A start-up writes software that lets several robots map unknown ground together. Its first users are university laboratories with indoor sand pits and nearby gravel fields. They need a small planetary analogue rover: a battery-driven, wheeled vehicle that carries the mapping kit over ground like that of another planet.

One person carries the rover from a car to the site. The laboratories add their own instruments, and want to move them without drilling. The ground is dry sand and gravel; there is no work in rain. Sand thrown up by the wheels must stay out of the drives. The rover must turn on the spot.

The start-up supplies the mapping kit, so these sizes are fixed:
- Depth camera: 124 x 29 x 26 mm, two M4 threads 95 mm apart in its back.
- Computer: 124 x 75 x 36 mm, four M3 threads at 116 x 58 mm underneath.
- Radio: 36 x 50 x 14 mm.

| Need | Target or limit |
|---|---|
| Volume | 20 a year |
| Unit cost, without the supplied kit | aim €4,500 |
| Size in any setting | 600 wide, 650 long, 600 mm high at most |
| Mass without payload | 9 kg at most |
| Payload on top | 2 kg |
| Speed | at least 0.3 m/s |
| Slopes with payload, friction 0.6 | 20° up, down and across |
| Clearance under the body, normal ride height | at least 60 mm |
| Rear ride height | adjustable by at least 60 mm with hand tools |
| Run time | 1.3 h at a mean draw of 53 W |
| Battery | 14.8 V lithium, to suit the users' chargers |
| Camera, normal ride height | at least 350 mm up; view centred on the ground 0.7 to 1.2 m ahead |
| Own light | can be aimed from the rover's nose to 1 m ahead |
| Emergency stop | one blow from above cuts the drives and holds the rover, even if one contact fails |

---

**1. What the limits ask of the structure**

At the limits, 9 kg and 2 kg of payload weigh 11 x 9.81 = 108 N. I let any one wheel take half of that, and multiply by three for jolts: 162 N. A 20° slope pulls back with 108 x sin 20° = 37 N. A hand striking the stop button gives 150 N, or 150 x 20.5 / 69 = 45 MPa in its 3 mm bracket.

**2. Three wheels, two of them driven**

Four wheels on a rigid frame rock on uneven ground. Keeping all four loaded takes rockers and a differential, and turning on the spot then wants four drives. Two more hub motors alone add 0.9 kg and perhaps €700. Three wheels always touch the ground. Two driven drums at the rear steer by their difference in speed, and a bought 100 mm castor follows in front. The cost aim settles it.

The price is grip. I estimate 37% of the weight on the castor and the centre of gravity 180 mm up, on a 375 mm wheelbase. Nose up at 20°, the drums need friction of 0.45. Nose down they need 0.80, because the load moves to the unbraked castor. Across a slope, the freely swivelling castor gives no side grip.

**3. A cage that takes instruments anywhere**

A folded sheet box has fewer pieces, but every new instrument needs a hole. I choose 20 mm T-slot profile, sawn and joined by bought corner cubes with M5 screws. The cage is 340 x 260 x 140 mm and stands 75 mm off the ground. Sheets of 2 mm 5052 aluminium hang inside it as chassis.

The lower front rail cannot sit level with its neighbours: the trailing castor wheel would overlap it by 5 mm. Raised 40 mm, its underside is 15 mm above the wheel's top. A 5 mm bracket bridges this rail and the top one, and carries the castor on its tongue. With the castor swung ahead, 162 N acts 107.5 mm from the plate's middle: 17.4 N m on 56 x 5 mm, or 75 MPa. 5052-H32 yields near 190 MPa.

**4. Drives inside the drums**

A motor in the chassis would need a belt or chain along each arm, in the sand. A sealed 50 mm hub gearmotor fits inside the drum and has its own output bearings, brake, encoder and driver.

- Torque: the slope takes 37 / 2 x 0.08 = 1.5 N m a side, against 2.5 rated. The remaining 1 N m gives about 12 N of pull a side for soft ground.
- Speed: 45 rpm on a 160 mm drum is 0.38 m/s.
- Bearings: the tread's crest lies 30 mm inboard of the output face, so an upward jolt puts 162 x 0.03 = 4.9 N m on them, and a sideways knock of 120 N at the tread 120 x 0.08 = 9.6 N m. The supplier must confirm both, and their sum of 14.5 N m.

The drum is 107 mm wide with 24 grousers. A shield on the arm and a ring on the drum leave a stepped 1 mm gap, so sand meets a corner and nothing rubs.

**5. Arms that are set, then clamped**

Springs do little at 0.38 m/s. A row of holes gives only steps. Each arm is therefore bolted to a shaft whose disc is clamped against a boss wall by three M5 screws in arc slots. The slots' ends stop the arm at ±15°, which moves the axle 84 mm in height.

- Load: about 5 N m at rest, and 162 N x 0.162 m = 26 N m in a jolt. A drum that pulls backward at its 5 N m peak adds 62 N x 0.141 m = 9 N m: 35 N m in all.
- Hold: three screws at 4 kN, friction 0.15, radius 22.5 mm: 40 N m. Low preload could let it slip; a slip test must set the tightening torque.
- Arm: 8 x 24 mm 6061; 35 N m on 768 mm³ is 46 MPa in bending, and the drum's overhang adds some twist.

The shaft is hollow, 13 mm, so the motor's plug passes through it.

**6. A mast for view and light**

Two 200 mm posts put the camera's front about 400 mm up. Tilted 20° down, its view meets the ground 0.9 m ahead of the nose. On a single post, only one screw's friction would keep the crossbar from turning. The bought floodlight sits above the crossbar and tilts through 60°, from 80° to 20° below level.

**7. Power, stop and leads**

A 14.8 V, 6 Ah pack holds 89 Wh. With 80% used, that is 71 / 53 = 1.3 h. Current passes a 20 A pack fuse, a 15 A board fuse and the main switch. One stop contact lies in the drive relay's coil, the other in the gate of the transistor in series with it; either alone cuts the motors' supply, and the brakes then spring shut. Each motor has one four-core cable for power and CAN. It runs along the arm, under a cap and through the shaft, where a slit bush guards it.

The charging plug is strapped under the upper rear rail, 190 mm up. Hung on its lead, it would reach 7 mm below the frame and come within about 25 mm of the ground at the lowest trim; a stone could tear it off and short the pack. To charge, open the strap and draw the plug out rearward.

**8. Making twenty a year**

- Profile: sawn; tapped M5, or counterbored for the mast's rails.
- Panels, floor, covers and brackets: 5052 sheet, laser-cut and mostly bent. Clinch nuts give threads in thin sheet.
- Arms and clamp rings: laser-cut 8 mm 6061 plate, drilled in jigs.
- Pivot boss: turned and milled 6061. Cap: milled 6061. Shaft: turned 7075.
- Drums, shields, seal rings and battery tray: PA12, printed from powder. A drum mould at perhaps €12,000 would add €300 to each of the first year's 40 drums.
- Control board: 1.6 mm FR4.
- Bought: motors, castor, lamp, antennas, pack, switches, corner cubes and fasteners.

**9. Assembly and service**

1. Screw the upper rear and side rails together; hang the side panels under them.
2. Add corner posts, lower rails and floor.
3. Bolt on the pivots, then the two front rails and the castor.
4. Fit each arm with its motor; pass the plug through the shaft; add bush, cap and wheel.
5. Add the mast.
6. Fit radio, front panel with its board, stop button, battery tray, computer and battery.
7. Close deck and lid; add the antennas, and strap up the charging plug.
8. Lift the wheels, set the arms, and test directions, brakes and both stop channels.

For a change of battery, open two straps, unplug the pack, lift it over the tray's 5 mm wall and draw it out rearward. Deck and lid screws lie behind the mast's feet, so the mast stays on.

**10. Check against the brief**

The model that follows still has the free castor; it can't be released until that is changed as set out below.

| Target | Verdict |
|---|---|
| 20 a year | Met: no piece needs its own mould or die |
| €4,500 | Not costed, so quotes are needed before release; served by sheet and printed drums, while the third drive and the steering add to it |
| Size | Met: 512 wide; 516 long, about 592 with castor ahead and arms at their lowest trim; 524 high, about 547 at worst |
| 9 kg | Open: about 8 kg on estimate, but 8.5 kg with the third hub motor, which leaves only about 0.5 kg for its steering, the handles and the rear cover; to be weighed with all of them |
| 2 kg payload | Met in strength: a 3 g jolt puts about 39 MPa in the deck, or 47 MPa in the lid |
| 0.3 m/s | Met, 0.38 |
| 20° up | Met on torque and grip on firm ground; to be tested in sand |
| 20° down | **Missed nose first**: about 16° at friction 0.6. Steeper slopes are backed down. The castor must give way to a steered 100 mm wheel with a third hub motor and brake, geared to 72 rpm to match the drums' 0.38 m/s, its steering self-locking: with all three wheels gripping, 20° needs friction of only tan 20° = 0.36. That adds about 0.45 kg, perhaps €350 and a 3.3 A peak, with the steering on top; the 15 A board fuse must be checked against both |
| 20° across | **Missed on estimate**: it tips only at about 30°, but at friction 0.6 the nose turns downhill from about 15°. At 20° each drum must pull 14 N to hold the heading, and the uphill one grips with 8 N. The steered front wheel will carry the nose's share of the side load |
| 60 mm clearance | Met under the frame: 75 mm; open at the shields, 33 mm |
| 60 mm adjustment | Met, 84 mm |
| 1.3 h at 53 W | Not shown: 69 Wh needed, 71 Wh usable if the 80% holds; a discharge test must prove it, or the pack must grow |
| 14.8 V battery | Met in voltage; the users must confirm that their chargers take the five-pole plug |
| Camera | Met: about 400 mm up, 0.9 m ahead |
| Light | Met: nose to 1.2 m ahead |
| Sand kept out of the drives | Stepped 1 mm gap at the drums and sealed motors; the new front drive and its steering need a shield of their own; to be tested |
| Turning on the spot | Provided by the two drums, if the new front wheel can be steered crosswise; to be tested in sand |
| Instruments without drilling | Met: open slots in the cage and mast |
| Supplied kit | Met for camera (95 mm) and computer (116 x 58 mm); the radio's two M3 threads are assumed, for the start-up to confirm |
| Carried by one person | Open: 8.5 kg or more, lifted by the upper rails; handles aren't in the model yet and must be added to their slots |
| Emergency stop | Two channels provided; to be tested. The motor supplier must state that each brake holds 1.5 N m at the drum. **Missed on steep slopes**: grip ends the hold at about 16° nose down and 15° across, short of the 20° slopes, until the front wheel is braked too and its steering holds |

Weak spots still open:
- The arms stand 5 mm off the cage. A sideways knock of about 120 N at the tread may close that gap; the arms' bending must be worked out and tested, and the arms moved outward if they touch.
- The castor sinks deeper than the drums in soft sand; the new front wheel must be wide enough to cure that.
- Beside the drums, the shields hang to 33 mm above the ground. At the lowest trim the rear rail comes down to about 32 mm. The start-up must say whether its 60 mm covers the shields; if so, the drums must grow.
- The rear bay is open for leads and battery, so dust gets in. It needs a removable cover, checked for the computer's heat.
- One camera lead hangs across the deck; it must be tied to a post and a side rail.

design.py (build123d, millimetres) builds the pieces and their assembly, and ends with product, the parts list, where each made piece names the folder of its shop programs. Its other words: bodies: what moves as one, the first standing still; joins: how the copies of a body hold; joints: a tree, each at 0 in the pose drawn; stops: copies that meet at the end of a range; rolls: how it runs on the floor; cables: drawn only; order: each copy with the way it comes from, and how far; show: about six seconds of the product at work; along: threaded on before the wire is fixed; carries: the load of its use; yearly: how many are made in a year; spec: the ratings, loads, sizes and flows of such a product; drives: what moves each axis; tools: tool points with their payload. Part 1 of 3:

FILE: design.py
"""Three-wheeled planetary analogue rover: T-slot cage, two driven drums on clamped arms, a front castor, lamp and camera mast.

x points to the rover's right, y forward, z up; y = 0 is the rear face of the cage.
What sits on an arm is drawn in (u, v) from the pivot axis: u along the arm, away from the wheel, and v upward across it.
"""

import math
from collections import defaultdict

from build123d import *


# ---------------------------------------------------------------- holes and stock
CLEAR = {3: 3.4, 4: 4.5, 5: 5.5, 10: 10.5}
CORE = {3: 2.5, 4: 3.3, 5: 4.2}
PITCH = {3: 0.5, 4: 0.7, 5: 0.8, 10: 1.5}
SINK_D = {3: 6.8, 4: 9, 5: 11.3}  # ISO 10642 heads
CLINCH_HOLE, STANDOFF_HOLE = 5.4, 4.2
SHEET, BEND_R, PLATE = 2, 2, 8
CORNER_R = 3
LEAD_IN = 0.5
PRINT_PLAY, CUT_PLAY = 0.4, 0.4  # across a printed and a laser-cut fit

# All go in on medium threadlocker, but those of deck, lid, lamp and arm clamps. The blackened cap screws are class 12.9
# Those that bear on nylon (wheels, tray) are drawn no tighter than 15 MPa under head or washer
SCREWS = {  # kind, thread, length
    "Cube screw": ("sunk", 5, 16), "Short screw": ("button", 4, 6), "Plate screw": ("button", 4, 8), "Deck screw": ("button", 4, 6),
    "Mast screw": ("cap", 5, 25), "Boss screw": ("cap", 4, 20), "Cap screw": ("cap", 4, 20), "Clamp screw": ("sunk", 5, 20),
    "Rear motor screw": ("sunk", 4, 16), "Shield screw": ("sunk", 3, 12), "Wheel screw": ("button", 4, 12), "Bracket screw": ("button", 4, 10),
    "Lamp screw": ("cap", 5, 10), "Lamp stop screw": ("button", 3, 8), "Floor screw M3": ("button", 3, 6), "Slot set screw": ("set", 4, 5),
}
BLACKENED = ("Cap screw", "Boss screw", "Deck screw", "Slot set screw")
WASHER_M4, WASHER_M10 = (9, 4.3, 0.8), (20, 10.5, 2)  # ISO 7089

# ---------------------------------------------------------------- cage: 20 x 20 profile, slot 6
PROFILE, PROFILE_R, SLOT_W = 20, 1, 6.2
SLOT_LIP, SLOT_INSIDE, SLOT_DEPTH, PROFILE_WEB = 1.6, 11, 6.1, 1.5  # slot 6 for hammer nuts
END_THREAD = 15  # M5 in the core
LONG_RAIL, CROSS_RAIL, CORNER_POST = 300, 220, 100
CLEARANCE = 75
HALF = PROFILE / 2
RAIL_X = CROSS_RAIL / 2 + HALF
RAIL_Y = (HALF, LONG_RAIL + 3 * HALF)
RAIL_Z = (CLEARANCE + HALF, CLEARANCE + CORNER_POST + 3 * HALF)
CAGE_TOP, CAGE_UNDER = RAIL_Z[1] + HALF, RAIL_Z[1] - HALF
CAGE_FRONT = RAIL_Y[1] + HALF
RAISED_Z = RAIL_Z[0] + 40  # the castor's wheel swings under the lower front rail
SPARE_NUT_Y = 255  # in the outer slots of the right rails, for instruments
CUBE_WALL, CUBE_BORE = 3.7, 11.6
ANGLE_LEG, ANGLE_W, ANGLE_HOLE = 20, 16, 12.5

# ---------------------------------------------------------------- mast
MAST_Y, MAST_X, MAST_POST = 238, 80, 200
MAST_SINK_D = 9
FOOT_T, FOOT_LENGTH, FOOT_TIP, FOOT_PITCH = 3, 68, 54, 24
FOOT_UNDER = (62, 100)  # screws into the base rail
BASE_Z = CAGE_TOP + FOOT_T + HALF
CROSSBAR_Z = BASE_Z + MAST_POST + PROFILE
WRAP_Z, WRAP_H, WRAP_D, WRAP_BACK = 352, 25, 40, 3  # the turns of band as one round bundle
LOOP_X, LOOP_W, LOOP_DROP, STRAP_T = 18, 18, 15, 1.5
LAMP_W, LAMP_H, LAMP_BODY, LAMP_FIN, LAMP_R = 146, 46, 9, 8, 6
LAMP_FIN_PITCH, LAMP_FIN_T = 13.5, 2
LAMP_LEAN, LAMP_RANGE = 25, (-15, 45)
LAMP_AHEAD, LAMP_RISE = 9, 47
LAMP_GLAND, LAMP_VENT, LAMP_STUD_X, FITTING_DEPTH = -10, 13, 62, 6
EAR_R, EAR_BASE, LAMP_FOOT_X = 14.5, (-10, 16), 41
EAR_STOP_R, EAR_SLOT = 10, CLEAR[3]  # the arc slot that ends the tilt
CAMERA = (124, 29, 26)
CAMERA_TILT, CAMERA_DOWN, CAMERA_HOLES, CAMERA_PORTS, USB_PLUG = 20, 25, 95, (5, -30), (18, 8, 7)
CAMERA_PLATE, CAMERA_BACK, CAMERA_FLANGE, CAMERA_FIX_X = (128, 43), 12, 10, 40
CAMERA_WINDOW, CAMERA_SLIT, CAMERA_SLIT_X = (48, 9), (12, 3), 22
ANTENNA_Y, ANTENNA_BRACKET_W, ANTENNA_HOLE = 31, 20, 6.5  # RP-SMA bulkhead, 1/4-36
ANTENNA_LENGTH, ANTENNA_BLADE, ANTENNA_BASE, ANTENNA_KNUCKLE, ANTENNA_LEAN = 200, (21, 7), 13, 18, 5
SMA_D, SMA_PITCH, SMA_LENGTH = 6.35, 0.706, 11

# ---------------------------------------------------------------- chassis
PIVOT_Y, PIVOT_Z = 165, 141
PANEL_X, PANEL_Y = 87, (88, 268)
PANEL_FLANGE_X = (66, 128)
PANEL_FIX_Y = (112, 252)
FLOOR_Z = CLEARANCE + PROFILE + SHEET
FLOOR_HALF, WING_HALF, WING_Y, FLOOR_FLANGE, FLOOR_FIX_X = 82.5, 106, 84, 20, 70
FLOOR_SCREW_X, FLOOR_SCREW_Y = 74, (100, 180, 250)
FRONT_H, FRONT_FLANGE = 93, 28
DECK_HALF, LID_Y, DECK_Y, DECK_EAR_X, DECK_EAR_Y = 109, (55, 139.5), (140, 240), (34, 42, 87), 272
DECK_SCREW_X, LID_SCREW_Y, DECK_SCREW_Y = 98, (98, 129), (152, 200)  # all behind the mast's feet
DECK_TOP = CAGE_UNDER + SHEET  # deck and lid lie on the panels' flanges
LID_POINT = (-46, 112)  # a screw that a payload's tether goes under
STOP_AT, STOP_BUTTON_HOLE = (41, 298, CAGE_TOP + 6), 16.2  # faces up, in the open ahead of the mast
STOP_W, STOP_T, STOP_BEND_R, STOP_FIX_X = 46, 3, 4, 16  # its bracket
GROMMET_AT = (70, 150)  # front panel, for the stop button's leads
SWITCH_AT, SWITCH_HOLE = (226, 122), 23  # left panel

# ---------------------------------------------------------------- arm pivot: a clamp that sets ride height and pitch
TRIM = 15  # each way
BOSS_R, BOSS_H, BOSS_LIP_R, BOSS_LIP_H, BOSS_BEVEL = 43, 25, 33, 35, 4
BOSS_PILOT, BOSS_POCKET, BOSS_WALL, BOSS_BORE = 60, 56, 8, 20
BOSS_BOLT_R, BOSS_BOLT_SEAT, BOSS_SINK_D = 37, 16, 7.6
DISC_R, DISC_X, DISC_T, DISC_GAP, NECK_D = 29, 118, 5, 0.7, 31
CLAMP_R, CLAMP_BOLT_R, CLAMP_ANGLES = 27.5, 22.5, (0, 120, 240)  # three M5 at 4 kN hold 40 N m; the arm's load is 5 at rest, 35 in a jolt
JOURNAL, SHAFT_BORE, SHAFT_PLAY, SHAFT_PILOT = 15, 13, 0.04, (16, 3)  # the bore passes the motor's Micro-Fit plug
ARM_BOLT_R, ARM_THREAD = 12, 11
BUSH_FLANGE, BUSH_L, BUSH_BORE, BUSH_SLIT = (18, 2), 6, 4.5, 0.5  # guards the lead where it leaves the shaft
CAP_R, CAP_H, CAP_ANGLE = 17, 7, 225
CAP_SEAT, CAP_SINK_D, CAP_WAY, CAP_ROOF = 3, 7.5, 6, 2
ARM_X, ARM_L, ARM_W, ARM_ROOT_R, ARM_END_R, ARM_BLEND = 135, 173, 24, 18, 37, 12
ARM_FACE, AXLE = ARM_X + PLATE, (-ARM_L, 0)
ARM_CLIP, CLIP_GRIP, MOTOR_CABLE = (-68, -5), 2.6, 4
WELL_Z = DISC_X - PANEL_X
SLOT_TRAVEL = 2 * (TRIM - math.degrees((CLEAR[5] - 5) / 2 / CLAMP_BOLT_R))

# ---------------------------------------------------------------- rear drive and wheel
WHEEL_R, WHEEL_X, WHEEL_W, WHEEL_CREST, WHEEL_CROWN = 80, 149, 107, 30, 255
GROUSERS, GROUSER_H, GROUSER_ANGLE, WHEEL_WALL, WHEEL_LIP = 24, 4.5, 2, 2.5, 3
SEAL_R, SEAL_T, SEAL_SUNK, SEAL_BOLT_R, SEAL_SINK, SEAL_PILOT = (44, 62), 5, 3, 57.5, (6, 2.4), (2.2, 9)
WHEEL_BELL = ((SEAL_R[0], SEAL_SUNK), (SEAL_R[0], 10), (29, 56), (26, 60))  # widens toward its mouth, so that sand runs out
WHEEL_WEB, WHEEL_RIBS, WHEEL_RIB_H = 4, 8, 34
WHEEL_SEAT = WHEEL_X + WHEEL_BELL[-1][1]
ARM_ANGLE = math.degrees(math.asin((PIVOT_Z - WHEEL_R) / ARM_L))
MOTOR_D, MOTOR_L, MOTOR_BOLT_R, MOTOR_THREAD, MOTOR_OUTLET = 50, 62, 18, 9, (16, 6)
OUTPUT_FLANGE, OUTPUT_PILOT, OUTPUT_BOLT_R = (42, 10), (20, 3), 16
OUTPUT_FACE = WHEEL_SEAT - ARM_FACE
LEAD_ANGLE, LEAD_SLOT = -45, 8  # the motor lead's way out through the arm
SHIELD_NECK_R, SHIELD_RIM_R, SHIELD_LIP_R, SHIELD_H, SHIELD_WALL = 35, 40, 47, 14, 3
SHIELD_GAP, SHIELD_BOLT_R, INSERT = 1, 30, (4, 5)  # the gap to wheel and seal ring: nothing rubs

# ---------------------------------------------------------------- castor
CASTOR_Y = 414  # the swivel axis
BRACKET_W, BRACKET_T, BRACKET_BEND_R = 56, 5, 6.5
BRACKET_WING, BRACKET_SHOULDER, BRACKET_FIX_X = 51, (25, 48), (42, 12)  # screws into the raised and the top rail

# ---------------------------------------------------------------- electrics
BATTERY, BATTERY_Y = (200, 42, 31), 46
TRAY_FLOOR, TRAY_WALL, TRAY_H, TRAY_EAR = 4, 2.4, 9, (80, 30, 6)
STRAP_X, STRAP_W = 56, 18
COMPUTER, COMPUTER_Y, PILLAR_AT = (124, 75, 36), 105, (58, 29)
COMPUTER_LED = (-41, 5)
RADIO, RADIO_AT, RADIO_HOLES = (36, 50, 14), (62, 213), ((-8, -18), (-8, 18))
PLUGS = {  # nose width, height and depth; body width, height and length
    "Data plug": ((8.3, 2.5, 6.5), (11, 6, 12)),  # USB-C
    "Network plug": ((11.7, 6.6, 12), (13, 9, 12)),  # RJ45
    "Power plug": ((10, 5, 7), (10.5, 5.5, 10)),  # XT30
    "Coaxial plug": ((4, 4, 5), (6, 6, 10)),  # MCX
}
COMPUTER_PORTS = {  # plug, x, z, rear (-1) or front (1) face
    "camera": ("Data plug", 48, 23, -1), "inertial": ("Data plug", -48, 23, -1), "serial": ("Data plug", 36, 11, -1),
    "supply": ("Power plug", -10, 12, -1), "network": ("Network plug", 48, 20, 1),
}
RADIO_PORTS = {  # plug, x, y in the top face
    "supply": ("Power plug", -6, 10), "network": ("Network plug", -8, -7), "right": ("Coaxial plug", 12, -15), "left": ("Coaxial plug", 6, 0),
}
BOARD, BOARD_T, BOARD_Z, BOARD_HOLES, BOARD_HOLE, STANDOFF = (120, 60), 1.6, 158, (110, 50), 3.2, 8
BOARD_Y = PANEL_Y[1] - STANDOFF
SOCKETS = {  # on the control board
    "battery": (38, 22), "switch": (-9, 22), "lamp": (-27, 20), "stop": (52, -10),
    "payload": (-37, 11), "computer": (-37, 1), "serial": (-50, -10), "radio": (50, 6),
    "right": (43, -22), "left": (-43, -22),
}
TIE_BASE, TIE_BORE, TIE_BAND, TIE_AT = (19, 19, 3.5), 6.6, (3.6, 1.1), (110, 168)  # inside each side panel
XT60, XT30, XT_PINS = (30, 8, 16), (20, 5, 10), 7.2
FUSE_HOLDER, BALANCE_PLUG = (22, 10, 16), (16, 6, 11)
DIMMER, DIMMER_AT, DIMMER_NECK, DIMMER_GROOVES = (18, 11, 54), (73, 305), (14, 16), (4, 9)
LAMP_SPLICE, LEAD_MARKER = (10, 26), (8, 10)
ALARM, ADAPTER, CHARGE_PLUG, TAG, LAMP_CABLE = (46, 22), (42, 30), (14, 5, 36), (11, 32), 5  # sleeved boards and plugs on their leads

# ---------------------------------------------------------------- catalogue units
CASTOR_D = 100  # wheel diameter
CASTOR_W = 32  # tread width
CASTOR_H = 128  # height from the floor to the head's top
CASTOR_OFF = 36  # axle's distance from the swivel axis
CASTOR_HEAD = 50  # swivel head diameter
CASTOR_CUP = 5  # height of the head's fixed cup
CASTOR_T = 2.5  # sheet thickness of the fork
CASTOR_KING = 12  # diameter of the king pin
CASTOR_STEM = 10  # stem diameter
CASTOR_STEML = 25  # stem length above the head
CASTOR_HUB = 36  # room between the fork's legs, the hub's length
CASTOR_AXLE = 8  # axle diameter
CASTOR_HEX = (13, 5.5)  # the axle bolt's head and nut: across flats, height
CASTOR_BOLT_END = 5  # the bolt's end beyond its nut
CASTOR_RAKE = 25  # the legs' slant from upright
GROMMET_HOLE = 16  # hole in the panel
GROMMET_BORE = 12  # bore, for the cable
GROMMET_OD = 21  # flange diameter
GROMMET_F = 2  # flange thickness, each side
P_CLIP_NYLON_D = 4  # diameter of the cable or bundle that it holds
P_CLIP_NYLON_W = 10  # width of the band
P_CLIP_NYLON_T = 1.2  # thickness of the band
P_CLIP_NYLON_BEND = 1  # inner radius of the upper leg's bend
P_CLIP_NYLON_HOLE = 4.4  # screw hole
P_CLIP_NYLON_HX = 10.0  # from the cable's axis to the screw
P_CLIP_NYLON_END = 15.0  # from the cable's axis to the legs' end
HEXAGON_STANDOFF_MALE_M = 3  # both threads, major diameter
HEXAGON_STANDOFF_MALE_PITCH = 0.5  # thread pitch
HEXAGON_STANDOFF_MALE_L = 50  # length of the hexagon, the height that it gives
HEXAGON_STANDOFF_MALE_STUD = 6  # stud length
HEXAGON_STANDOFF_MALE_AF = 5.5  # width across flats
HEXAGON_STANDOFF_MALE_DEPTH = 6  # female thread depth
EMERGENCY_STOP_D = 16  # threaded body in the hole
EMERGENCY_STOP_COLLAR = 20  # collar diameter
EMERGENCY_STOP_COLLAR_H = 5  # collar height
EMERGENCY_STOP_HEAD = 30  # mushroom head diameter
EMERGENCY_STOP_HEAD_H = 14  # head height
EMERGENCY_STOP_RISE = 27  # head's top above the panel, without a key
EMERGENCY_STOP_TRAVEL = 4  # travel to the latch
EMERGENCY_STOP_KEY_D = 0  # lock barrel in the head, 0 for twist release
EMERGENCY_STOP_PANEL = STOP_T  # panel thickness that it is drawn for
EMERGENCY_STOP_MAX_PANEL = 3.5  # thickest panel
EMERGENCY_STOP_NUT = 20  # fixing ring diameter
EMERGENCY_STOP_NUT_H = 4  # fixing ring height
EMERGENCY_STOP_DEEP = 28  # depth behind the panel's front, without solder tabs
EMERGENCY_STOP_BLOCK_W = 8.8  # width of one contact block
EMERGENCY_STOP_BLOCK_L = 17.8  # length of the contact blocks
EMERGENCY_STOP_BLOCKS = 2  # contact blocks side by side
EMERGENCY_STOP_SCREW = 0  # head of a terminal screw, turned from behind (0: solder tabs)
EMERGENCY_STOP_TERM_W = 2.8  # solder tab's width (0: screw terminals)
EMERGENCY_STOP_TERM_T = 0.5  # solder tab's thickness
EMERGENCY_STOP_TERM_L = 6  # solder tab's length

UP = (Align.CENTER, Align.CENTER, Align.MIN)
DOWN = (Align.CENTER, Align.CENTER, Align.MAX)
SIDES = (1, -1)


# ================================================================ sketches
def polar(r, angle, centre=(0, 0)):
    return (centre[0] + r * math.cos(math.radians(angle)), centre[1] + r * math.sin(math.radians(angle)))


def four(r, start=45, centre=(0, 0)):
    return [polar(r, start + 90 * k, centre) for k in range(4)]


def turned(point, angle):
    return polar(math.hypot(*point), math.degrees(math.atan2(point[1], point[0])) + angle)


def outline(points, radius=0):
    with BuildSketch() as sketch:
        with BuildLine():
            Polyline(*points, close=True)
        make_face()
        if radius:
            fillet(sketch.vertices(), radius)
    return sketch.sketch


def folded(*middle, thick=SHEET, bend=BEND_R):
    """The section of a sheet that is bent along this middle line."""
    points = [Vector(*p) for p in middle]
    ways = [(b - a).normalized() for a, b in zip(points, points[1:])]
    normals = [Vector(-w.Y, w.X) for w in ways]
    mitres = [normals[0], *((a + b) / (1 + a.dot(b)) for a, b in zip(normals, normals[1:])), normals[-1]]
    faces = {side: [p + m * side * thick / 2 for p, m in zip(points, mitres)] for side in SIDES}
    with BuildSketch() as sketch:
        add(outline(faces[1] + faces[-1][::-1]))
        for k in range(1, len(points) - 1):
            inside = 1 if ways[k - 1].cross(ways[k]).Z > 0 else -1
            for side, radius in ((inside, bend), (-inside, bend + thick)):
                fillet(sketch.vertices().sort_by_distance(faces[side][k])[0], radius)
    return sketch.sketch


def profile_points():
    """The corners of the T-slot section, counter-clockwise."""
    floor, lip, web = HALF - SLOT_DEPTH, HALF - SLOT_LIP, PROFILE_WEB / math.sqrt(2)
    slot = [(HALF, SLOT_W / 2), (lip, SLOT_W / 2), (lip, SLOT_INSIDE / 2), (SLOT_INSIDE / 2 + web, SLOT_INSIDE / 2), (floor, floor - web)]
    corner = [polar(PROFILE_R, a, (HALF - PROFILE_R, HALF - PROFILE_R)) for a in (0, 45, 90)]
    quarter = [(x, -y) for x, y in slot] + slot[::-1] + corner
    return [turned(p, a) for a in (0, 90, 180, 270) for p in quarter]


def crowned(radius, crown, crest, width, outer, inner):
    """A wheel's section between two depths under its crowned envelope."""
    with BuildSketch() as sketch:
        with Locations((radius - crown, crest)):
            Circle(crown - outer)
            Circle(crown - inner, mode=Mode.SUBTRACT)
        Rectangle(2 * radius, width, align=Align.MIN, mode=Mode.INTERSECT)
    return sketch.sketch


# ================================================================ cage and mast
def profile(length, tapped=True):
    with BuildPart() as rail:
        with BuildSketch():
            add(outline(profile_points()))
            Circle(CORE[5] / 2, mode=Mode.SUBTRACT)
        extrude(amount=length)
        if tapped:
            with Locations((0, 0, END_THREAD / 2), (0, 0, length - END_THREAD / 2)):
                Cylinder(5 / 2, END_THREAD, mode=Mode.SUBTRACT)
    return rail.part


def make_long_rail():
    return profile(LONG_RAIL)


def make_cross_rail():
    return profile(CROSS_RAIL)


def make_corner_post():
    return profile(CORNER_POST)


def make_mast_post():
    return profile(MAST_POST)


def make_mast_rail():
    with BuildPart() as rail:
        add(profile(CROSS_RAIL, tapped=False))
        with Locations(*[Plane((HALF, 0, CROSS_RAIL / 2 + s * MAST_X), z_dir=(1, 0, 0)) for s in SIDES]):
            CounterBoreHole(CLEAR[5] / 2, MAST_SINK_D / 2, SLOT_DEPTH)  # for the screws into the posts
    return rail.part


def angle(width, hole):
    with BuildPart() as bracket:
        with BuildSketch(Plane.XZ):
            add(folded((ANGLE_LEG, SHEET / 2), (SHEET / 2, SHEET / 2), (SHEET / 2, ANGLE_LEG)))
        extrude(amount=width / 2, both=True)
        tips = bracket.edges().filter_by(Axis.Z).group_by(Axis.X)[-1] + bracket.edges().filter_by(Axis.X).group_by(Axis.Z)[-1]
        fillet(tips, CORNER_R)
        with Locations((ANGLE_HOLE, 0, SHEET)):
            Hole(hole / 2)
        with Locations(Plane((SHEET, 0, ANGLE_HOLE), z_dir=(1, 0, 0))):
            Hole(CLEAR[4] / 2)
    return bracket.part


def make_angle_bracket():
    return angle(ANGLE_W, CLEAR[4])


def make_antenna_bracket():
    return angle(ANTENNA_BRACKET_W, ANTENNA_HOLE)


def make_foot_plate():
    tip, half = FOOT_TIP - RAIL_X, FOOT_LENGTH / 2
    with BuildPart() as plate:
        with BuildSketch():
            add(outline([(HALF, -half), (HALF, half), (-HALF - 4, half), (tip, HALF), (tip, -HALF), (-HALF - 4, -half)], 2 * CORNER_R))
            with GridLocations(0, FOOT_PITCH, 1, 3):
                Circle(CLEAR[4] / 2, mode=Mode.SUBTRACT)
            with Locations(*[(x - RAIL_X, 0) for x in FOOT_UNDER]):
                Circle(CLEAR[4] / 2, mode=Mode.SUBTRACT)
        extrude(amount=FOOT_T)
    return plate.part


def make_lamp_bracket():
    x, pivot, heel = (LAMP_W + SHEET) / 2, (LAMP_AHEAD, LAMP_RISE), 4 * SHEET
    slack = math.degrees((EAR_SLOT - 3) / 2 / EAR_STOP_R)
    with BuildPart() as bracket:
        with BuildSketch(Plane.XZ):
            add(folded((-x, LAMP_RISE + PROFILE), (-x, SHEET / 2), (x, SHEET / 2), (x, LAMP_RISE + PROFILE)))
        extrude(amount=2 * PROFILE, both=True)
        with BuildSketch(Plane.YZ):
            with BuildLine():
                Polyline(polar(EAR_R, 170, pivot), (EAR_BASE[0], heel), (EAR_BASE[0], 0), (EAR_BASE[1], 0), (EAR_BASE[1], heel), polar(EAR_R, -10, pivot))
                CenterArc(pivot, EAR_R, -10, 180)
            make_face()
            with Locations(pivot):
                Circle(CLEAR[5] / 2, mode=Mode.SUBTRACT)
            travel = LAMP_RANGE[1] - LAMP_RANGE[0] - 2 * slack
            with BuildLine(mode=Mode.PRIVATE) as way:
                CenterArc(pivot, EAR_STOP_R, 180 + LAMP_LEAN + LAMP_RANGE[0] + slack, travel)
            SlotArc(way.wire(), EAR_SLOT, mode=Mode.SUBTRACT)
        extrude(amount=LAMP_W, both=True, mode=Mode.INTERSECT)
        with Locations(*[(s * LAMP_FOOT_X, 0, SHEET) for s in SIDES]):
            Hole(CLEAR[4] / 2)
    return bracket.part


def camera_seat():
    """The camera's back, on the front face of its bracket: x to the left, y up the plate, z along the view."""
    y, z = polar(CAMERA_DOWN, 270 - CAMERA_TILT, (-CAMERA_BACK, -SHEET / 2))
    return Plane((0, y, z), x_dir=(-1, 0, 0), z_dir=(0, *polar(1, -CAMERA_TILT))).offset(SHEET / 2)


def make_camera_bracket():
    knee = (-CAMERA_BACK, -SHEET / 2)
    with BuildPart() as bracket:
        with BuildSketch(Plane.YZ):
            add(folded((CAMERA_FLANGE, -SHEET / 2), knee, polar(CAMERA_PLATE[1], 270 - CAMERA_TILT, knee)))
        extrude(amount=CAMERA_PLATE[0] / 2, both=True)
        short = bracket.edges().filter_by(GeomType.LINE).filter_by(lambda e: abs(e.length - SHEET) < 0.01)
        fillet(short.group_by(Axis.Z)[0], 8)
        fillet(bracket.edges().filter_by(Axis.Z).group_by(Axis.Y)[-1], CORNER_R)
        with BuildSketch(camera_seat()):
            with GridLocations(CAMERA_HOLES, 0, 2, 1):
                Circle(CLEAR[4] / 2)
            with Locations((-sum(CAMERA_PORTS) / 2, 0)):
                SlotOverall(*CAMERA_WINDOW)
            with Locations((-CAMERA_SLIT_X, 0)):
                SlotOverall(*CAMERA_SLIT)
        extrude(amount=-SHEET, mode=Mode.SUBTRACT)
        with GridLocations(2 * CAMERA_FIX_X, 0, 2, 1):
            Hole(CLEAR[4] / 2, SHEET)
    return bracket.part


# ================================================================ chassis
def side_panel(holes=()):
    """Origin: the pivot axis, on the outer face."""
    low, high, web = FLOOR_Z - 1.5 * SHEET - PIVOT_Z, CAGE_UNDER - SHEET / 2 - PIVOT_Z, -SHEET / 2
    with BuildPart() as panel:
        with BuildSketch(Plane.XZ.offset(PIVOT_Y - PANEL_Y[1])):
            add(folded((PANEL_FLANGE_X[0] - PANEL_X, low), (web, low), (web, high), (PANEL_FLANGE_X[1] - PANEL_X, high)))
        extrude(amount=PANEL_Y[1] - PANEL_Y[0])
        tips = panel.edges().filter_by(Axis.Z).group_by(Axis.X)
        fillet(tips[0] + tips[-1], CORNER_R)
        with BuildSketch(Plane.YZ):
            Circle(BOSS_PILOT / 2)
            with Locations(*four(BOSS_BOLT_R, 45 + ARM_ANGLE)):
                Circle(CLINCH_HOLE / 2)
            for (y, z), d in holes:
                with Locations((y - PIVOT_Y, z - PIVOT_Z)):
                    Circle(d / 2)
        extrude(amount=-SHEET, mode=Mode.SUBTRACT)
        with BuildSketch(Plane.XY.offset(high)):
            with Locations(*[(RAIL_X - PANEL_X, y - PIVOT_Y) for y in PANEL_FIX_Y]):
                Circle(CLEAR[4] / 2)
            with Locations(*[(DECK_SCREW_X - PANEL_X, y - PIVOT_Y) for y in LID_SCREW_Y + DECK_SCREW_Y]):
                Circle(CLINCH_HOLE / 2)
        extrude(amount=SHEET, both=True, mode=Mode.SUBTRACT)
        with BuildSketch(Plane.XY.offset(low)):
            for y, d in zip(FLOOR_SCREW_Y, (CLINCH_HOLE, CLINCH_HOLE, CLEAR[4])):
                with Locations((FLOOR_SCREW_X - PANEL_X, y - PIVOT_Y)):
                    Circle(d / 2)
        extrude(amount=SHEET, both=True, mode=Mode.SUBTRACT)
    return panel.part


def make_right_panel():
    return side_panel()


def make_left_panel():
    with BuildPart() as panel:
        add(side_panel([(SWITCH_AT, SWITCH_HOLE)]))
        mirror(about=Plane.YZ, mode=Mode.REPLACE)
    return panel.part


PILLARS_AT = [(s * PILLAR_AT[0], COMPUTER_Y + k * PILLAR_AT[1]) for s in SIDES for k in SIDES]
RADIO_SCREWS_AT = [(RADIO_AT[0] + x, RADIO_AT[1] + y) for x, y in RADIO_HOLES]
TRAY_SCREWS_AT = [(s * TRAY_EAR[0], BATTERY_Y + TRAY_EAR[1]) for s in SIDES]


def make_floor():
    """Origin: on the top face, under the middle of the cage's rear face."""
    rear, front = PROFILE + SHEET / 2, PANEL_Y[1]
    right = [(FLOOR_HALF, front), (FLOOR_HALF, WING_Y), (WING_HALF, WING_Y), (WING_HALF, 0)]
    with BuildPart() as floor:
        with BuildSketch(Plane.YZ):
            add(folded((rear, -FLOOR_FLANGE), (rear, -SHEET / 2), (front + PROFILE, -SHEET / 2)))
        extrude(amount=RAIL_X, both=True)
        with BuildSketch():
            add(outline(right + [(-x, y) for x, y in right[::-1]], CORNER_R))
            for points, d in (
                ([(s * FLOOR_SCREW_X, y) for s in SIDES for y in FLOOR_SCREW_Y], CLEAR[4]),
                (PILLARS_AT + RADIO_SCREWS_AT, CLEAR[3]),
                (TRAY_SCREWS_AT, CLINCH_HOLE),
            ):
                with Locations(*points):
                    Circle(d / 2, mode=Mode.SUBTRACT)
        extrude(amount=-FLOOR_FLANGE, mode=Mode.INTERSECT)
        with Locations(*[Plane((s * FLOOR_FIX_X, PROFILE + SHEET, RAIL_Z[0] - FLOOR_Z), z_dir=(0, 1, 0)) for s in SIDES]):
            Hole(CLEAR[4] / 2, SHEET)
    return floor.part


def make_front_panel():
    """Closes the chassis and carries the control board; two screws from below free it, and it draws out forward"""
    with BuildPart() as panel:
        with BuildSketch(Plane.YZ):
            add(folded((-FRONT_FLANGE, SHEET / 2), (-SHEET / 2, SHEET / 2), (-SHEET / 2, FRONT_H)))
        extrude(amount=FLOOR_HALF, both=True)
        fillet(panel.edges().filter_by(Axis.Y).group_by(Axis.Z)[-1], CORNER_R)
        with BuildSketch(Plane.XZ):
            with Locations((GROMMET_AT[0], GROMMET_AT[1] - FLOOR_Z)):
                Circle(GROMMET_HOLE / 2)
            with Locations((0, BOARD_Z - FLOOR_Z)):
                with GridLocations(*BOARD_HOLES, 2, 2):
                    Circle(STANDOFF_HOLE / 2)
        extrude(amount=FRONT_FLANGE, mode=Mode.SUBTRACT)
        with Locations(*[(s * FLOOR_SCREW_X, FLOOR_SCREW_Y[2] - PANEL_Y[1], SHEET) for s in SIDES]):
            Hole(CLINCH_HOLE / 2, SHEET)
    return panel.part


def cover(right, screw_y):
    with BuildPart() as sheet:
        with BuildSketch():
            add(outline(right + [(-x, y) for x, y in right[::-1]], CORNER_R))
            with Locations(*[(s * DECK_SCREW_X, y) for s in SIDES for y in screw_y]):
                Circle(CLEAR[4] / 2, mode=Mode.SUBTRACT)
        extrude(amount=SHEET)
    return sheet.part


def make_deck():
    root, tip, outer = DECK_EAR_X
    return cover([(DECK_HALF, DECK_Y[0]), (DECK_HALF, DECK_Y[1]), (outer, DECK_Y[1]), (outer, DECK_EAR_Y), (tip, DECK_EAR_Y), (root, DECK_Y[1])], DECK_SCREW_Y)


def make_lid():
    with BuildPart() as lid:
        add(cover([(DECK_HALF, y) for y in LID_Y], LID_SCREW_Y))
        with Locations(LID_POINT):
            Hole(CLINCH_HOLE / 2)
    return lid.part


def make_stop_bracket():
    """Origin: under the button's collar. It hangs on the rear face of the top front rail"""
    rail, mid = RAIL_Y[1] - HALF - STOP_AT[1], STOP_T / 2
    with BuildPart() as bracket:
        with BuildSketch(Plane.YZ):
            add(folded((-rail, -mid), (rail - mid, -mid), (rail - mid, CAGE_UNDER - STOP_AT[2]), thick=STOP_T, bend=STOP_BEND_R))
        extrude(amount=STOP_W / 2, both=True)
        fillet(bracket.edges().filter_by(Axis.Z).group_by(Axis.Y)[0], HALF)
        fillet(bracket.edges().filter_by(Axis.Y).group_by(Axis.Z)[0], CORNER_R)
        Hole(STOP_BUTTON_HOLE / 2, STOP_T)
        with Locations(*[Plane((s * STOP_FIX_X, rail, RAIL_Z[1] - STOP_AT[2]), z_dir=(0, 1, 0)) for s in SIDES]):
            Hole(CLEAR[4] / 2, STOP_T)
    return bracket.part


BRACKET_HOLES = [(s * x, z - CASTOR_H) for x, z in zip(BRACKET_FIX_X, (RAISED_Z, RAIL_Z[1])) for s in SIDES]


def make_castor_bracket():
    """Origin: the front rails' face, level with the castor's seat. The plate bridges both rails, and its tongue is bent forward."""
    half, t, ahead = BRACKET_W / 2, BRACKET_T, CASTOR_Y - CAGE_FRONT
    top, low, relief = CAGE_TOP - CASTOR_H, RAISED_Z - HALF - CASTOR_H, 1.5 * t + BRACKET_BEND_R
    wing = [(half, relief), (half + t, relief), (half + t, low), (BRACKET_WING, low), (BRACKET_WING, BRACKET_SHOULDER[0]), (half, BRACKET_SHOULDER[1])]
    with BuildPart() as bracket:
        with BuildSketch(Plane.YZ):
            add(folded((t / 2, top), (t / 2, t / 2), (ahead + CASTOR_HEAD / 2, t / 2), thick=t, bend=BRACKET_BEND_R))
        extrude(amount=half, both=True)
        fillet(bracket.edges().filter_by(Axis.Z).group_by(Axis.Y)[-1], CASTOR_HEAD / 2)
        fillet(bracket.edges().filter_by(Axis.Y).group_by(Axis.Z)[-1], CORNER_R)
        with BuildSketch(Plane.XZ) as wings:
            add(outline(wing + [(-x, z) for x, z in wing[::-1]]))
            fillet([v for v in wings.vertices() if v.Y < 0 or abs(v.X) > half + 2 * t], CORNER_R)
            with Locations(*[(s * (half + t / 2), relief) for s in SIDES]):
                Circle(t / 2, mode=Mode.SUBTRACT)
        extrude(amount=-t)
        with Locations(*[Plane((x, t, z), z_dir=(0, 1, 0)) for x, z in BRACKET_HOLES]):
            Hole(CLEAR[4] / 2, t)
        with Locations((0, ahead, t)):
            Hole(CLEAR[CASTOR_STEM] / 2, t)
    return bracket.part


def make_battery_tray():
    """The straps pass underneath, inside walls that step out round them"""
    length, width = BATTERY[0] + 0.6, BATTERY[1] + 0.6
    slot = (STRAP_W + 2, width + 2 * STRAP_T + 1)
    with BuildPart() as tray:
        with BuildSketch():
            RectangleRounded(length + 2 * TRAY_WALL, width + 2 * TRAY_WALL, CORNER_R)
            with GridLocations(2 * STRAP_X, 0, 2, 1):
                RectangleRounded(slot[0] + 4 * TRAY_WALL, slot[1] + 2 * TRAY_WALL, TRAY_WALL - LEAD_IN)
        extrude(amount=TRAY_H)
        with BuildSketch():
            with Locations(*[(s * TRAY_EAR[0], TRAY_EAR[1] - TRAY_EAR[2]) for s in SIDES]):
                SlotOverall(4 * TRAY_EAR[2], 2 * TRAY_EAR[2], rotation=90)
            with Locations(*[(s * TRAY_EAR[0], TRAY_EAR[1]) for s in SIDES]):
                Circle(CLEAR[4] / 2, mode=Mode.SUBTRACT)
        extrude(amount=TRAY_FLOOR)
        with Locations((0, 0, TRAY_FLOOR)):
            Box(length, width, TRAY_H, align=UP, mode=Mode.SUBTRACT)
        with BuildSketch():
            with GridLocations(2 * STRAP_X, 0, 2, 1):
                Rectangle(*slot)
                Rectangle(slot[0], BATTERY[1], mode=Mode.SUBTRACT)
            RectangleRounded(2 * STRAP_X - 2 * STRAP_W, BATTERY[1] - STRAP_W, CORNER_R)
        extrude(amount=TRAY_H, mode=Mode.SUBTRACT)
        with GridLocations(2 * STRAP_X, 0, 2, 1):
            Box(*slot, TRAY_FLOOR / 2, align=UP, mode=Mode.SUBTRACT)
    return tray.part


def make_control_board():
    with BuildPart() as board:
        with BuildSketch():
            Rectangle(*BOARD)
            with GridLocations(*BOARD_HOLES, 2, 2):
                Circle(BOARD_HOLE / 2, mode=Mode.SUBTRACT)
        extrude(amount=BOARD_T)
    return board.part


# ================================================================ arms
CLAMP_BOLTS = [polar(CLAMP_BOLT_R, a) for a in CLAMP_ANGLES]


def clamp_slots():
    """The clamp screws run in these; their ends stop the arm"""
    with BuildSketch() as slots:
        for middle in CLAMP_ANGLES:
            with BuildLine(mode=Mode.PRIVATE) as way:
                CenterArc((0, 0), CLAMP_BOLT_R, middle - SLOT_TRAVEL / 2, SLOT_TRAVEL)
            SlotArc(way.wire(), CLEAR[5])
    return slots.sketch


def make_pivot_boss():
    """Origin: the face that lies on the side panel. Its wall is squeezed between the shaft's disc and the clamp ring."""
    pilot, pocket, bore, well, c = (BOSS_PILOT - CUT_PLAY) / 2, BOSS_POCKET / 2, BOSS_BORE / 2, DISC_R + DISC_GAP, LEAD_IN
    with BuildPart() as boss:
        with BuildSketch(Plane.XZ):
            add(outline([
                (pocket + c, -SHEET), (pilot - c, -SHEET), (pilot, c - SHEET), (pilot, 0), (BOSS_R - c, 0), (BOSS_R, c),
                (BOSS_R, BOSS_H - BOSS_BEVEL), (BOSS_R - BOSS_BEVEL, BOSS_H), (BOSS_LIP_R, BOSS_H), (BOSS_LIP_R, BOSS_LIP_H - 1),
                (BOSS_LIP_R - 1, BOSS_LIP_H), (well + c, BOSS_LIP_H), (well, BOSS_LIP_H - c), (well, WELL_Z), (bore + c, WELL_Z), (bore, WELL_Z - c),
                (bore, WELL_Z - BOSS_WALL), (pocket, WELL_Z - BOSS_WALL), (pocket, c - SHEET),
            ]))
        revolve(axis=Axis.Z)
        extrude(clamp_slots(), amount=WELL_Z, dir=(0, 0, 1), mode=Mode.SUBTRACT)
        with Locations(*[(*p, BOSS_H) for p in four(BOSS_BOLT_R)]):
            CounterBoreHole(CLEAR[4] / 2, BOSS_SINK_D / 2, BOSS_H - BOSS_BOLT_SEAT, BOSS_H)
    return boss.part


SHAFT_SEAT = ARM_X - DISC_X
SHAFT_END = SHAFT_SEAT + SHAFT_PILOT[1]


def make_pivot_shaft():
    """Origin: the disc's face that lies in the boss. Both mouths of the bore are chamfered for the motor's lead."""
    journal, pilot, bore, c = (BOSS_BORE - SHAFT_PLAY) / 2, (SHAFT_PILOT[0] - SHAFT_PLAY) / 2, SHAFT_BORE / 2, LEAD_IN
    with BuildPart() as shaft:
        with BuildSketch(Plane.XZ):
            add(outline([
                (bore + 2 * c, -JOURNAL), (journal - c, -JOURNAL), (journal, c - JOURNAL), (journal, 0), (DISC_R - c, 0), (DISC_R, c),
                (DISC_R, DISC_T - c), (DISC_R - c, DISC_T), (NECK_D / 2, DISC_T), (NECK_D / 2, SHAFT_SEAT), (pilot, SHAFT_SEAT),
                (pilot, SHAFT_END - c), (pilot - c, SHAFT_END), (bore + c, SHAFT_END), (bore, SHAFT_END - c), (bore, 2 * c - JOURNAL),
            ]))
        revolve(axis=Axis.Z)
        with Locations(*[(*p, DISC_T) for p in CLAMP_BOLTS]):
            CounterSinkHole(CLEAR[5] / 2, SINK_D[5] / 2, DISC_T, counter_sink_angle=90)
        with Locations(*[(*p, SHAFT_SEAT) for p in four(ARM_BOLT_R, 0)]):
            Hole(4 / 2, ARM_THREAD)
    return shaft.part


def make_clamp_ring():
    """Takes the clamp screws behind the boss's wall"""
    with BuildPart() as ring:
        Cylinder(CLAMP_R, PLATE, align=UP)
        Hole((BOSS_BORE + CUT_PLAY) / 2)
        with Locations(*CLAMP_BOLTS):
            Hole(5 / 2)
    return ring.part


def make_pivot_cap():
    """Clamps the arm to the shaft and turns the motor cable toward the wheel."""
    with BuildPart() as cap:
        Cylinder(CAP_R, CAP_H, align=UP)
        chamfer(cap.edges().group_by(Axis.Z)[-1], 1)
        with BuildSketch():
            Circle(SHAFT_BORE / 2)
            Rectangle(2 * CAP_R, CAP_WAY, align=(Align.MIN, Align.CENTER))
        extrude(amount=CAP_H - CAP_ROOF, mode=Mode.SUBTRACT)
        with Locations(*[(*p, CAP_H) for p in four(ARM_BOLT_R)]):
            CounterBoreHole(CLEAR[4] / 2, CAP_SINK_D / 2, CAP_H - CAP_SEAT)
    return cap.part


MOTOR_BOLTS, SHIELD_BOLTS = (four(r, LEAD_ANGLE + 45, AXLE) for r in (MOTOR_BOLT_R, SHIELD_BOLT_R))


def make_right_arm():
    with BuildPart() as arm:
        with BuildSketch() as plan:
            Rectangle(ARM_L, ARM_W, align=(Align.MAX, Align.CENTER))
            Circle(ARM_ROOT_R)
            with Locations(AXLE):
                Circle(ARM_END_R)
            fillet([v for v in plan.vertices() if abs(abs(v.Y) - ARM_W / 2) < 0.01], ARM_BLEND)
            with Locations(Pos(AXLE) * Rot(0, 0, LEAD_ANGLE)):  # centres the motor; its lead drops in from the side
                Circle((MOTOR_OUTLET[0] + CUT_PLAY) / 2, mode=Mode.SUBTRACT)
                Rectangle(2 * ARM_END_R, LEAD_SLOT, align=(Align.MIN, Align.CENTER), mode=Mode.SUBTRACT)
            mouth = plan.vertices().sort_by_distance(polar(ARM_END_R, LEAD_ANGLE, AXLE))[:2]
            fillet(mouth, 2)
            with Locations(*four(ARM_BOLT_R, 0)):
                Circle(CLEAR[4] / 2, mode=Mode.SUBTRACT)
            with Locations(ARM_CLIP):
                Circle(4 / 2, mode=Mode.SUBTRACT)
        extrude(amount=PLATE)
        with Locations(Plane((0, 0, 0), z_dir=(0, 0, -1))):
            CounterSinkHole(SHAFT_PILOT[0] / 2, SHAFT_PILOT[0] / 2 + LEAD_IN, counter_sink_angle=90)
        for points, d in ((MOTOR_BOLTS, 4), (SHIELD_BOLTS, 3)):
            with Locations(*[Plane((*p, 0), z_dir=(0, 0, -1)) for p in points]):
                CounterSinkHole(CLEAR[d] / 2, SINK_D[d] / 2, counter_sink_angle=90)
    return arm.part


def make_left_arm():
    with BuildPart() as arm:
        add(make_right_arm())
        mirror(about=Plane.XY, mode=Mode.REPLACE)
    return arm.part


# ================================================================ drives and wheels
def make_dust_shield():
    """Origin: the face that lies on the arm. Rim and lip make a stepped gap with the wheel's seal ring."""
    room, rim = MOTOR_D / 2 + 0.3, SEAL_R[0] - SHIELD_GAP
    lip, groove = WHEEL_X + SEAL_SUNK - SEAL_T - SHIELD_GAP - ARM_FACE, SHIELD_H - SHIELD_WALL
    with BuildPart() as shield:
        with BuildSketch(Plane.XZ):
            add(outline([
                (room + LEAD_IN, 0), (SHIELD_NECK_R, 0), (SHIELD_NECK_R, groove), (SHIELD_RIM_R, groove), (SHIELD_RIM_R, SHIELD_GAP),
                (SHIELD_LIP_R, SHIELD_GAP), (SHIELD_LIP_R, lip), (rim, lip), (rim, SHIELD_H - 1), (rim - 1, SHIELD_H), (room, SHIELD_H), (room, LEAD_IN),
            ]))
        revolve(axis=Axis.Z)
        with Locations(*four(SHIELD_BOLT_R)):
            Cylinder(INSERT[0] / 2, INSERT[1] + 2, align=UP, mode=Mode.SUBTRACT)
    return shield.part


def make_rear_wheel():
    """Origin: the inner face. A barrelled drum, open outward, on a bell that covers the motor."""
    crown = (WHEEL_R, WHEEL_CROWN, WHEEL_CREST)
    seat, pilot = WHEEL_BELL[-1][1], (OUTPUT_PILOT[0] + PRINT_PLAY) / 2
    outer = [(r + WHEEL_WALL + 0.5, z + (WHEEL_WEB if z == seat else 1)) for r, z in WHEEL_BELL]
    with BuildPart() as grouser:
        with BuildSketch(Plane.XZ.rotated((0, 0, -GROUSER_ANGLE / 2))):
            add(crowned(*crown, WHEEL_W, 0, GROUSER_H + 1))
        revolve(axis=Axis.Z, revolution_arc=GROUSER_ANGLE)
    with BuildPart() as wheel:
        with BuildSketch(Plane.XZ):
            add(crowned(*crown, WHEEL_W, GROUSER_H, GROUSER_H + WHEEL_WALL))
            add(crowned(*crown, WHEEL_LIP, 0, WHEEL_R - SEAL_R[1]))
            with Locations((SEAL_R[0], 0)):
                Rectangle(SEAL_R[1] + WHEEL_WALL - SEAL_R[0], SEAL_SUNK + WHEEL_WALL, align=Align.MIN)
            add(outline([*WHEEL_BELL, (pilot + LEAD_IN, seat), (pilot, seat + LEAD_IN), (pilot, seat + WHEEL_WEB), *outer[::-1]]))
        revolve(axis=Axis.Z)
        with PolarLocations(0, GROUSERS):
            add(grouser.part)
        with BuildSketch(Plane.XZ, mode=Mode.PRIVATE) as web:  # ribs between bell and drum
            Polygon((WHEEL_BELL[0][0] + 1, 1), (WHEEL_R - GROUSER_H - 3, 1), (WHEEL_R - GROUSER_H - 1, WHEEL_RIB_H),
                    (WHEEL_BELL[2][0] + 9, WHEEL_RIB_H), (WHEEL_BELL[1][0] + 1, WHEEL_BELL[1][1] + 1), align=None)
        rib = extrude(web.sketch, amount=1, both=True, mode=Mode.PRIVATE)
        with PolarLocations(0, WHEEL_RIBS):
            add(rib)
        Cylinder(SEAL_R[1] + PRINT_PLAY / 2, SEAL_SUNK, align=UP, mode=Mode.SUBTRACT)
        with Locations(*[(*p, SEAL_SUNK) for p in four(SEAL_BOLT_R, 0)]):
            Cylinder(3.5, SEAL_PILOT[1] + 2, align=UP)
            Cylinder(SEAL_PILOT[0] / 2, SEAL_PILOT[1], align=UP, mode=Mode.SUBTRACT)
        with Locations(*[(*p, seat) for p in four(OUTPUT_BOLT_R)]):
            Cylinder(CLEAR[4] / 2, WHEEL_WEB, align=UP, mode=Mode.SUBTRACT)
    return wheel.part


def make_seal_ring():
    """Origin: the face that lies on the wheel."""
    with BuildPart() as ring:
        Cylinder(SEAL_R[1], SEAL_T, align=UP)
        Hole(SEAL_R[0])
        chamfer(ring.edges().group_by(Axis.Z)[-1], LEAD_IN)
        with Locations(*[(*p, SEAL_T) for p in four(SEAL_BOLT_R, 0)]):
            CounterBoreHole(3.2 / 2, SEAL_SINK[0] / 2, SEAL_SINK[1])
    return ring.part


# ================================================================ bought: fasteners and machine parts
def make_screw(kind, d, length):
    """ISO 4762 cap, ISO 7380 button, ISO 10642 countersunk or ISO 4026 set screw."""
    r, c = d / 2, 0.12 * d
    head = {
        "cap": [(r, 0), (0.75 * d + 0.5, 0), (0.75 * d + 0.5, 0.9 * d), (0.65 * d + 0.5, d), (0, d)],
        "button": [(r, 0), (0.95 * d, 0), (0.95 * d, 0.08 * d), (0.86 * d, 0.22 * d), (0.65 * d, 0.42 * d), (0.38 * d, 0.55 * d), (0, 0.55 * d)],
        "sunk": [(r, -0.62 * d), (1.12 * d, 0), (0, 0)],
        "set": [(r, 0), (0, 0)],
    }[kind]
    with BuildPart() as screw:
        with BuildSketch(Plane.XZ):
            add(outline([(0, -length), (r - c, -length), (r, c - length), *head]))
        revolve(axis=Axis.Z)
        with BuildSketch(Plane.XY.offset(head[-1][1])):
            RegularPolygon({"cap": 0.4, "set": 0.25}.get(kind, 0.31) * d, 6, major_radius=False)
        extrude(amount=-0.35 * d, mode=Mode.SUBTRACT)
    return screw.part


def make_tapping_screw():
    with BuildPart() as screw:
        with BuildSketch(Plane.XZ):
            add(outline([(0, -9.5), (0.3, -9.5), (1.45, -7.2), (1.45, 0), (2.75, 0), (2.75, 1.4), (1.8, 2.4), (0, 2.4)]))
        revolve(axis=Axis.Z)
        with BuildSketch(Plane.XY.offset(2.4)):
            Rectangle(3, 0.7)
            Rectangle(0.7, 3)
        extrude(amount=-1.4, mode=Mode.SUBTRACT)
    return screw.part


def make_ring(outside, bore, height, below=0, edge=0):
    """Washers, inserts, standoffs and sleeves."""
    with BuildPart() as ring:
        with Locations((0, 0, -below)):
            Cylinder(outside / 2, height, align=UP)
        if edge:
            chamfer(ring.edges().filter_by(GeomType.CIRCLE), edge)
        Hole(bore / 2)
    return ring.part


def make_nut(d, flats, height, collar=0):
    with BuildPart() as nut:
        with BuildSketch():
            RegularPolygon(flats / 2, 6, major_radius=False)
        extrude(amount=height)
        if collar:
            Cylinder(0.46 * flats, collar, align=UP)
        Hole(d / 2)
    return nut.part


def make_clinch_nut():
    with BuildPart() as nut:
        Cylinder(7.9 / 2, 2, align=UP)
        Cylinder(CLINCH_HOLE / 2, 0.9, align=DOWN)
        Hole(4 / 2)
    return nut.part


def make_hammer_nut():
    length, width, thick, neck = 10, 5.8, 3.1, 1.3
    with BuildPart() as nut:
        with BuildSketch(Plane.YZ):
            add(outline([(-length / 2, 0), (-length / 2, 1 - thick), (1 - length / 2, -thick), (length / 2 - 1, -thick), (length / 2, 1 - thick), (length / 2, 0)]))
        extrude(amount=width / 2, both=True)
        for across, amount, mode in ((length, -thick, Mode.INTERSECT), (width, neck, Mode.ADD)):
            with BuildSketch() as plan:
                Rectangle(width, across)
                fillet([v for v in plan.vertices() if v.X * v.Y > 0], width * 0.45)  # two round corners let it turn one way
            extrude(amount=amount, mode=mode)
        Hole(4 / 2)
    return nut.part


def make_corner_cube():
    with BuildPart() as cube:
        Box(PROFILE, PROFILE, PROFILE)
        chamfer(cube.edges(), 0.8)
        for way in (Vector(1, 0, 0), Vector(0, 1, 0), Vector(0, 0, 1)):
            with Locations(Plane(way * (CUBE_WALL - HALF), z_dir=way)):
                CounterSinkHole(CLEAR[5] / 2, 1.12 * 5, counter_sink_angle=90)
                Cylinder(CUBE_BORE / 2, PROFILE, align=UP, mode=Mode.SUBTRACT)
    return cube.part


def make_castor_head():
    """Origin of the castor's three parts: the seat of its stem. The wheel trails along x."""
    with BuildPart() as head:
        Cylinder(CASTOR_HEAD / 2, CASTOR_CUP, align=DOWN)
        fillet(head.edges().sort_by(Axis.Z)[-1], CASTOR_CUP * 0.5)
        Cylinder(CASTOR_KING / 2, CASTOR_CUP + CASTOR_T + 2.4, align=DOWN)
        with Locations((0, 0, -CASTOR_CUP - CASTOR_T - 0.4)):
            Cylinder(CASTOR_KING / 2 + 2.5, 2, align=DOWN)  # the king pin's riveted end, under the fork
        Cylinder(CASTOR_STEM / 2, CASTOR_STEML, align=UP)
        chamfer(head.edges().sort_by(Axis.Z)[-1], 1)
    return head.part


def make_castor_fork():
    top, axle, outside = -CASTOR_CUP - 0.2, (CASTOR_OFF, CASTOR_D / 2 - CASTOR_H), CASTOR_HUB / 2 + CASTOR_T
    shoulder, tip = 0.35 * CASTOR_HEAD, 1.6 * CASTOR_AXLE
    with BuildPart() as fork:
        with BuildSketch(Plane.XY.offset(top)):
            Circle(CASTOR_HEAD / 2)
            Rectangle(2 * shoulder, 2 * outside)
        extrude(amount=-CASTOR_T)
        with BuildSketch(*[Plane.XZ.offset(s * (outside - CASTOR_T / 2)) for s in SIDES]):  # the legs trail back to the axle
            with BuildLine():
                Polyline(polar(tip, 180 + CASTOR_RAKE, axle), (-shoulder, top - CASTOR_T), (-shoulder, top), (shoulder, top), polar(tip, CASTOR_RAKE, axle))
                CenterArc(axle, tip, CASTOR_RAKE, -180)
            make_face()
        extrude(amount=CASTOR_T / 2, both=True)
        with BuildSketch(*[Plane((axle[0], s * outside, axle[1]), z_dir=(0, s, 0)) for s in SIDES]):
            RegularPolygon(CASTOR_HEX[0] / 2, 6, major_radius=False)
        extrude(amount=CASTOR_HEX[1])
        with Locations(Plane((axle[0], -outside, axle[1]), z_dir=(0, 1, 0))):
            Cylinder(CASTOR_AXLE / 2, 2 * outside + CASTOR_HEX[1] + CASTOR_BOLT_END, align=UP)
        Cylinder(CASTOR_KING / 2 + 0.1, 2 * (CASTOR_CUP + CASTOR_T + 0.2), mode=Mode.SUBTRACT)
    return fork.part


def make_castor_wheel():
    with BuildPart() as wheel:
        with Locations(Location((CASTOR_OFF, 0, CASTOR_D / 2 - CASTOR_H), (90, 0, 0))):
            Cylinder(CASTOR_D / 2, CASTOR_W)
            fillet(wheel.edges().filter_by(GeomType.CIRCLE), CASTOR_W * 0.2)
            Cylinder(CASTOR_D * 0.37, CASTOR_W, mode=Mode.SUBTRACT)
            Cylinder(CASTOR_D * 0.37, CASTOR_W * 0.5)  # the wheel's web, set in from the tread
            Cylinder(CASTOR_AXLE * 1.15, CASTOR_HUB - 0.4)
            Cylinder(CASTOR_AXLE / 2 + 0.1, CASTOR_HUB, mode=Mode.SUBTRACT)
    return wheel.part


def make_cable_bush():
    """Slit, so that it goes round the lead after the plug has passed."""
    with BuildPart() as bush:
        Cylinder(BUSH_FLANGE[0] / 2, BUSH_FLANGE[1], align=UP)
        Cylinder(SHAFT_BORE / 2, BUSH_L, align=DOWN)
        chamfer(bush.edges().group_by(Axis.Z)[0], LEAD_IN)
        Hole(BUSH_BORE / 2)
        Box(BUSH_FLANGE[0], BUSH_SLIT, 2 * BUSH_L, align=(Align.MIN, Align.CENTER, Align.CENTER), mode=Mode.SUBTRACT)
    return bush.part

def make_grommet():
    with BuildPart() as grommet:
        with Locations((0, 0, GROMMET_F / 2), (0, 0, -SHEET - GROMMET_F / 2)):
            Cylinder(GROMMET_OD / 2, GROMMET_F)
        fillet(grommet.edges(), 0.4 * GROMMET_F)
        Cylinder(GROMMET_HOLE / 2, SHEET, align=DOWN)  # the groove that the panel sits in
        Hole(GROMMET_BORE / 2)
    return grommet.part


def make_p_clip_nylon_band():
    r, b = P_CLIP_NYLON_D / 2 + P_CLIP_NYLON_T / 2, P_CLIP_NYLON_BEND + P_CLIP_NYLON_T / 2  # to the middle of the band: the loop, the upper leg's bend
    zl, zu = r + P_CLIP_NYLON_T / 2, 1.5 * P_CLIP_NYLON_T + 0.2
    fall = math.asin((zl - zu - b) / (r + b))
    xb = (r + b) * math.cos(fall)
    deg = math.degrees(fall)
    with BuildPart() as band:
        with BuildLine(Plane.XZ) as path:
            Line((P_CLIP_NYLON_END, P_CLIP_NYLON_T / 2), (0, P_CLIP_NYLON_T / 2))
            CenterArc((0, zl), r, -90, -270 - deg)
            CenterArc((xb, zu + b), b, 180 - deg, 90 + deg)
            Line((xb, zu), (P_CLIP_NYLON_END, zu))
        with BuildSketch(Plane(origin=(P_CLIP_NYLON_END, 0, P_CLIP_NYLON_T / 2), x_dir=(0, 1, 0), z_dir=(-1, 0, 0))):
            Rectangle(P_CLIP_NYLON_W, P_CLIP_NYLON_T)
        sweep(path=path.line)
        with Locations((P_CLIP_NYLON_HX, 0)):
            Cylinder(P_CLIP_NYLON_HOLE / 2, 10, mode=Mode.SUBTRACT)
        fillet(band.edges().filter_by(Axis.Z).group_by(Axis.X)[-1], 0.4 * P_CLIP_NYLON_W)  # the legs' rounded ends
    return band.part


def make_hexagon_standoff_male_standoff():
    up, down = (Align.CENTER, Align.CENTER, Align.MIN), (Align.CENTER, Align.CENTER, Align.MAX)
    with BuildPart() as standoff:
        Cylinder(0.59 * HEXAGON_STANDOFF_MALE_AF, HEXAGON_STANDOFF_MALE_L, align=up)
        chamfer(standoff.edges().filter_by(GeomType.CIRCLE), 0.08 * HEXAGON_STANDOFF_MALE_AF)  # turned ends, which cut the hexagon's corners
        with BuildSketch():
            RegularPolygon(HEXAGON_STANDOFF_MALE_AF / 2, 6, major_radius=False, rotation=30)
        extrude(amount=HEXAGON_STANDOFF_MALE_L, mode=Mode.INTERSECT)
        with Locations((0, 0, HEXAGON_STANDOFF_MALE_L)):
            Cylinder(HEXAGON_STANDOFF_MALE_M / 2, HEXAGON_STANDOFF_MALE_DEPTH, align=down, mode=Mode.SUBTRACT)  # female thread, at its major diameter
        Cylinder(HEXAGON_STANDOFF_MALE_M / 2 - 0.65 * HEXAGON_STANDOFF_MALE_PITCH, 1.5 * HEXAGON_STANDOFF_MALE_PITCH, align=down)  # undercut
        with Locations((0, 0, -1.5 * HEXAGON_STANDOFF_MALE_PITCH)):
            Cylinder(HEXAGON_STANDOFF_MALE_M / 2, HEXAGON_STANDOFF_MALE_STUD - 1.5 * HEXAGON_STANDOFF_MALE_PITCH, align=down)  # stud
        chamfer(standoff.edges().group_by(Axis.Z)[0], 0.6 * HEXAGON_STANDOFF_MALE_PITCH)
    return standoff.part


def make_emergency_stop_body():
    with BuildPart() as body:
        Cylinder(EMERGENCY_STOP_COLLAR / 2, EMERGENCY_STOP_COLLAR_H, align=(Align.CENTER, Align.CENTER, Align.MIN))
        fillet(body.edges().group_by(Axis.Z)[-1], 1.2)
        Cylinder(EMERGENCY_STOP_D / 2, EMERGENCY_STOP_MAX_PANEL + EMERGENCY_STOP_NUT_H + 2, rotation=(180, 0, 0), align=(Align.CENTER, Align.CENTER, Align.MIN))
        with Locations((0, 0, EMERGENCY_STOP_COLLAR_H)):
            Cylinder(0.41 * EMERGENCY_STOP_D + 0.15, 2 * EMERGENCY_STOP_TRAVEL + 2, mode=Mode.SUBTRACT)  # the head's stem slides here
    return body.part
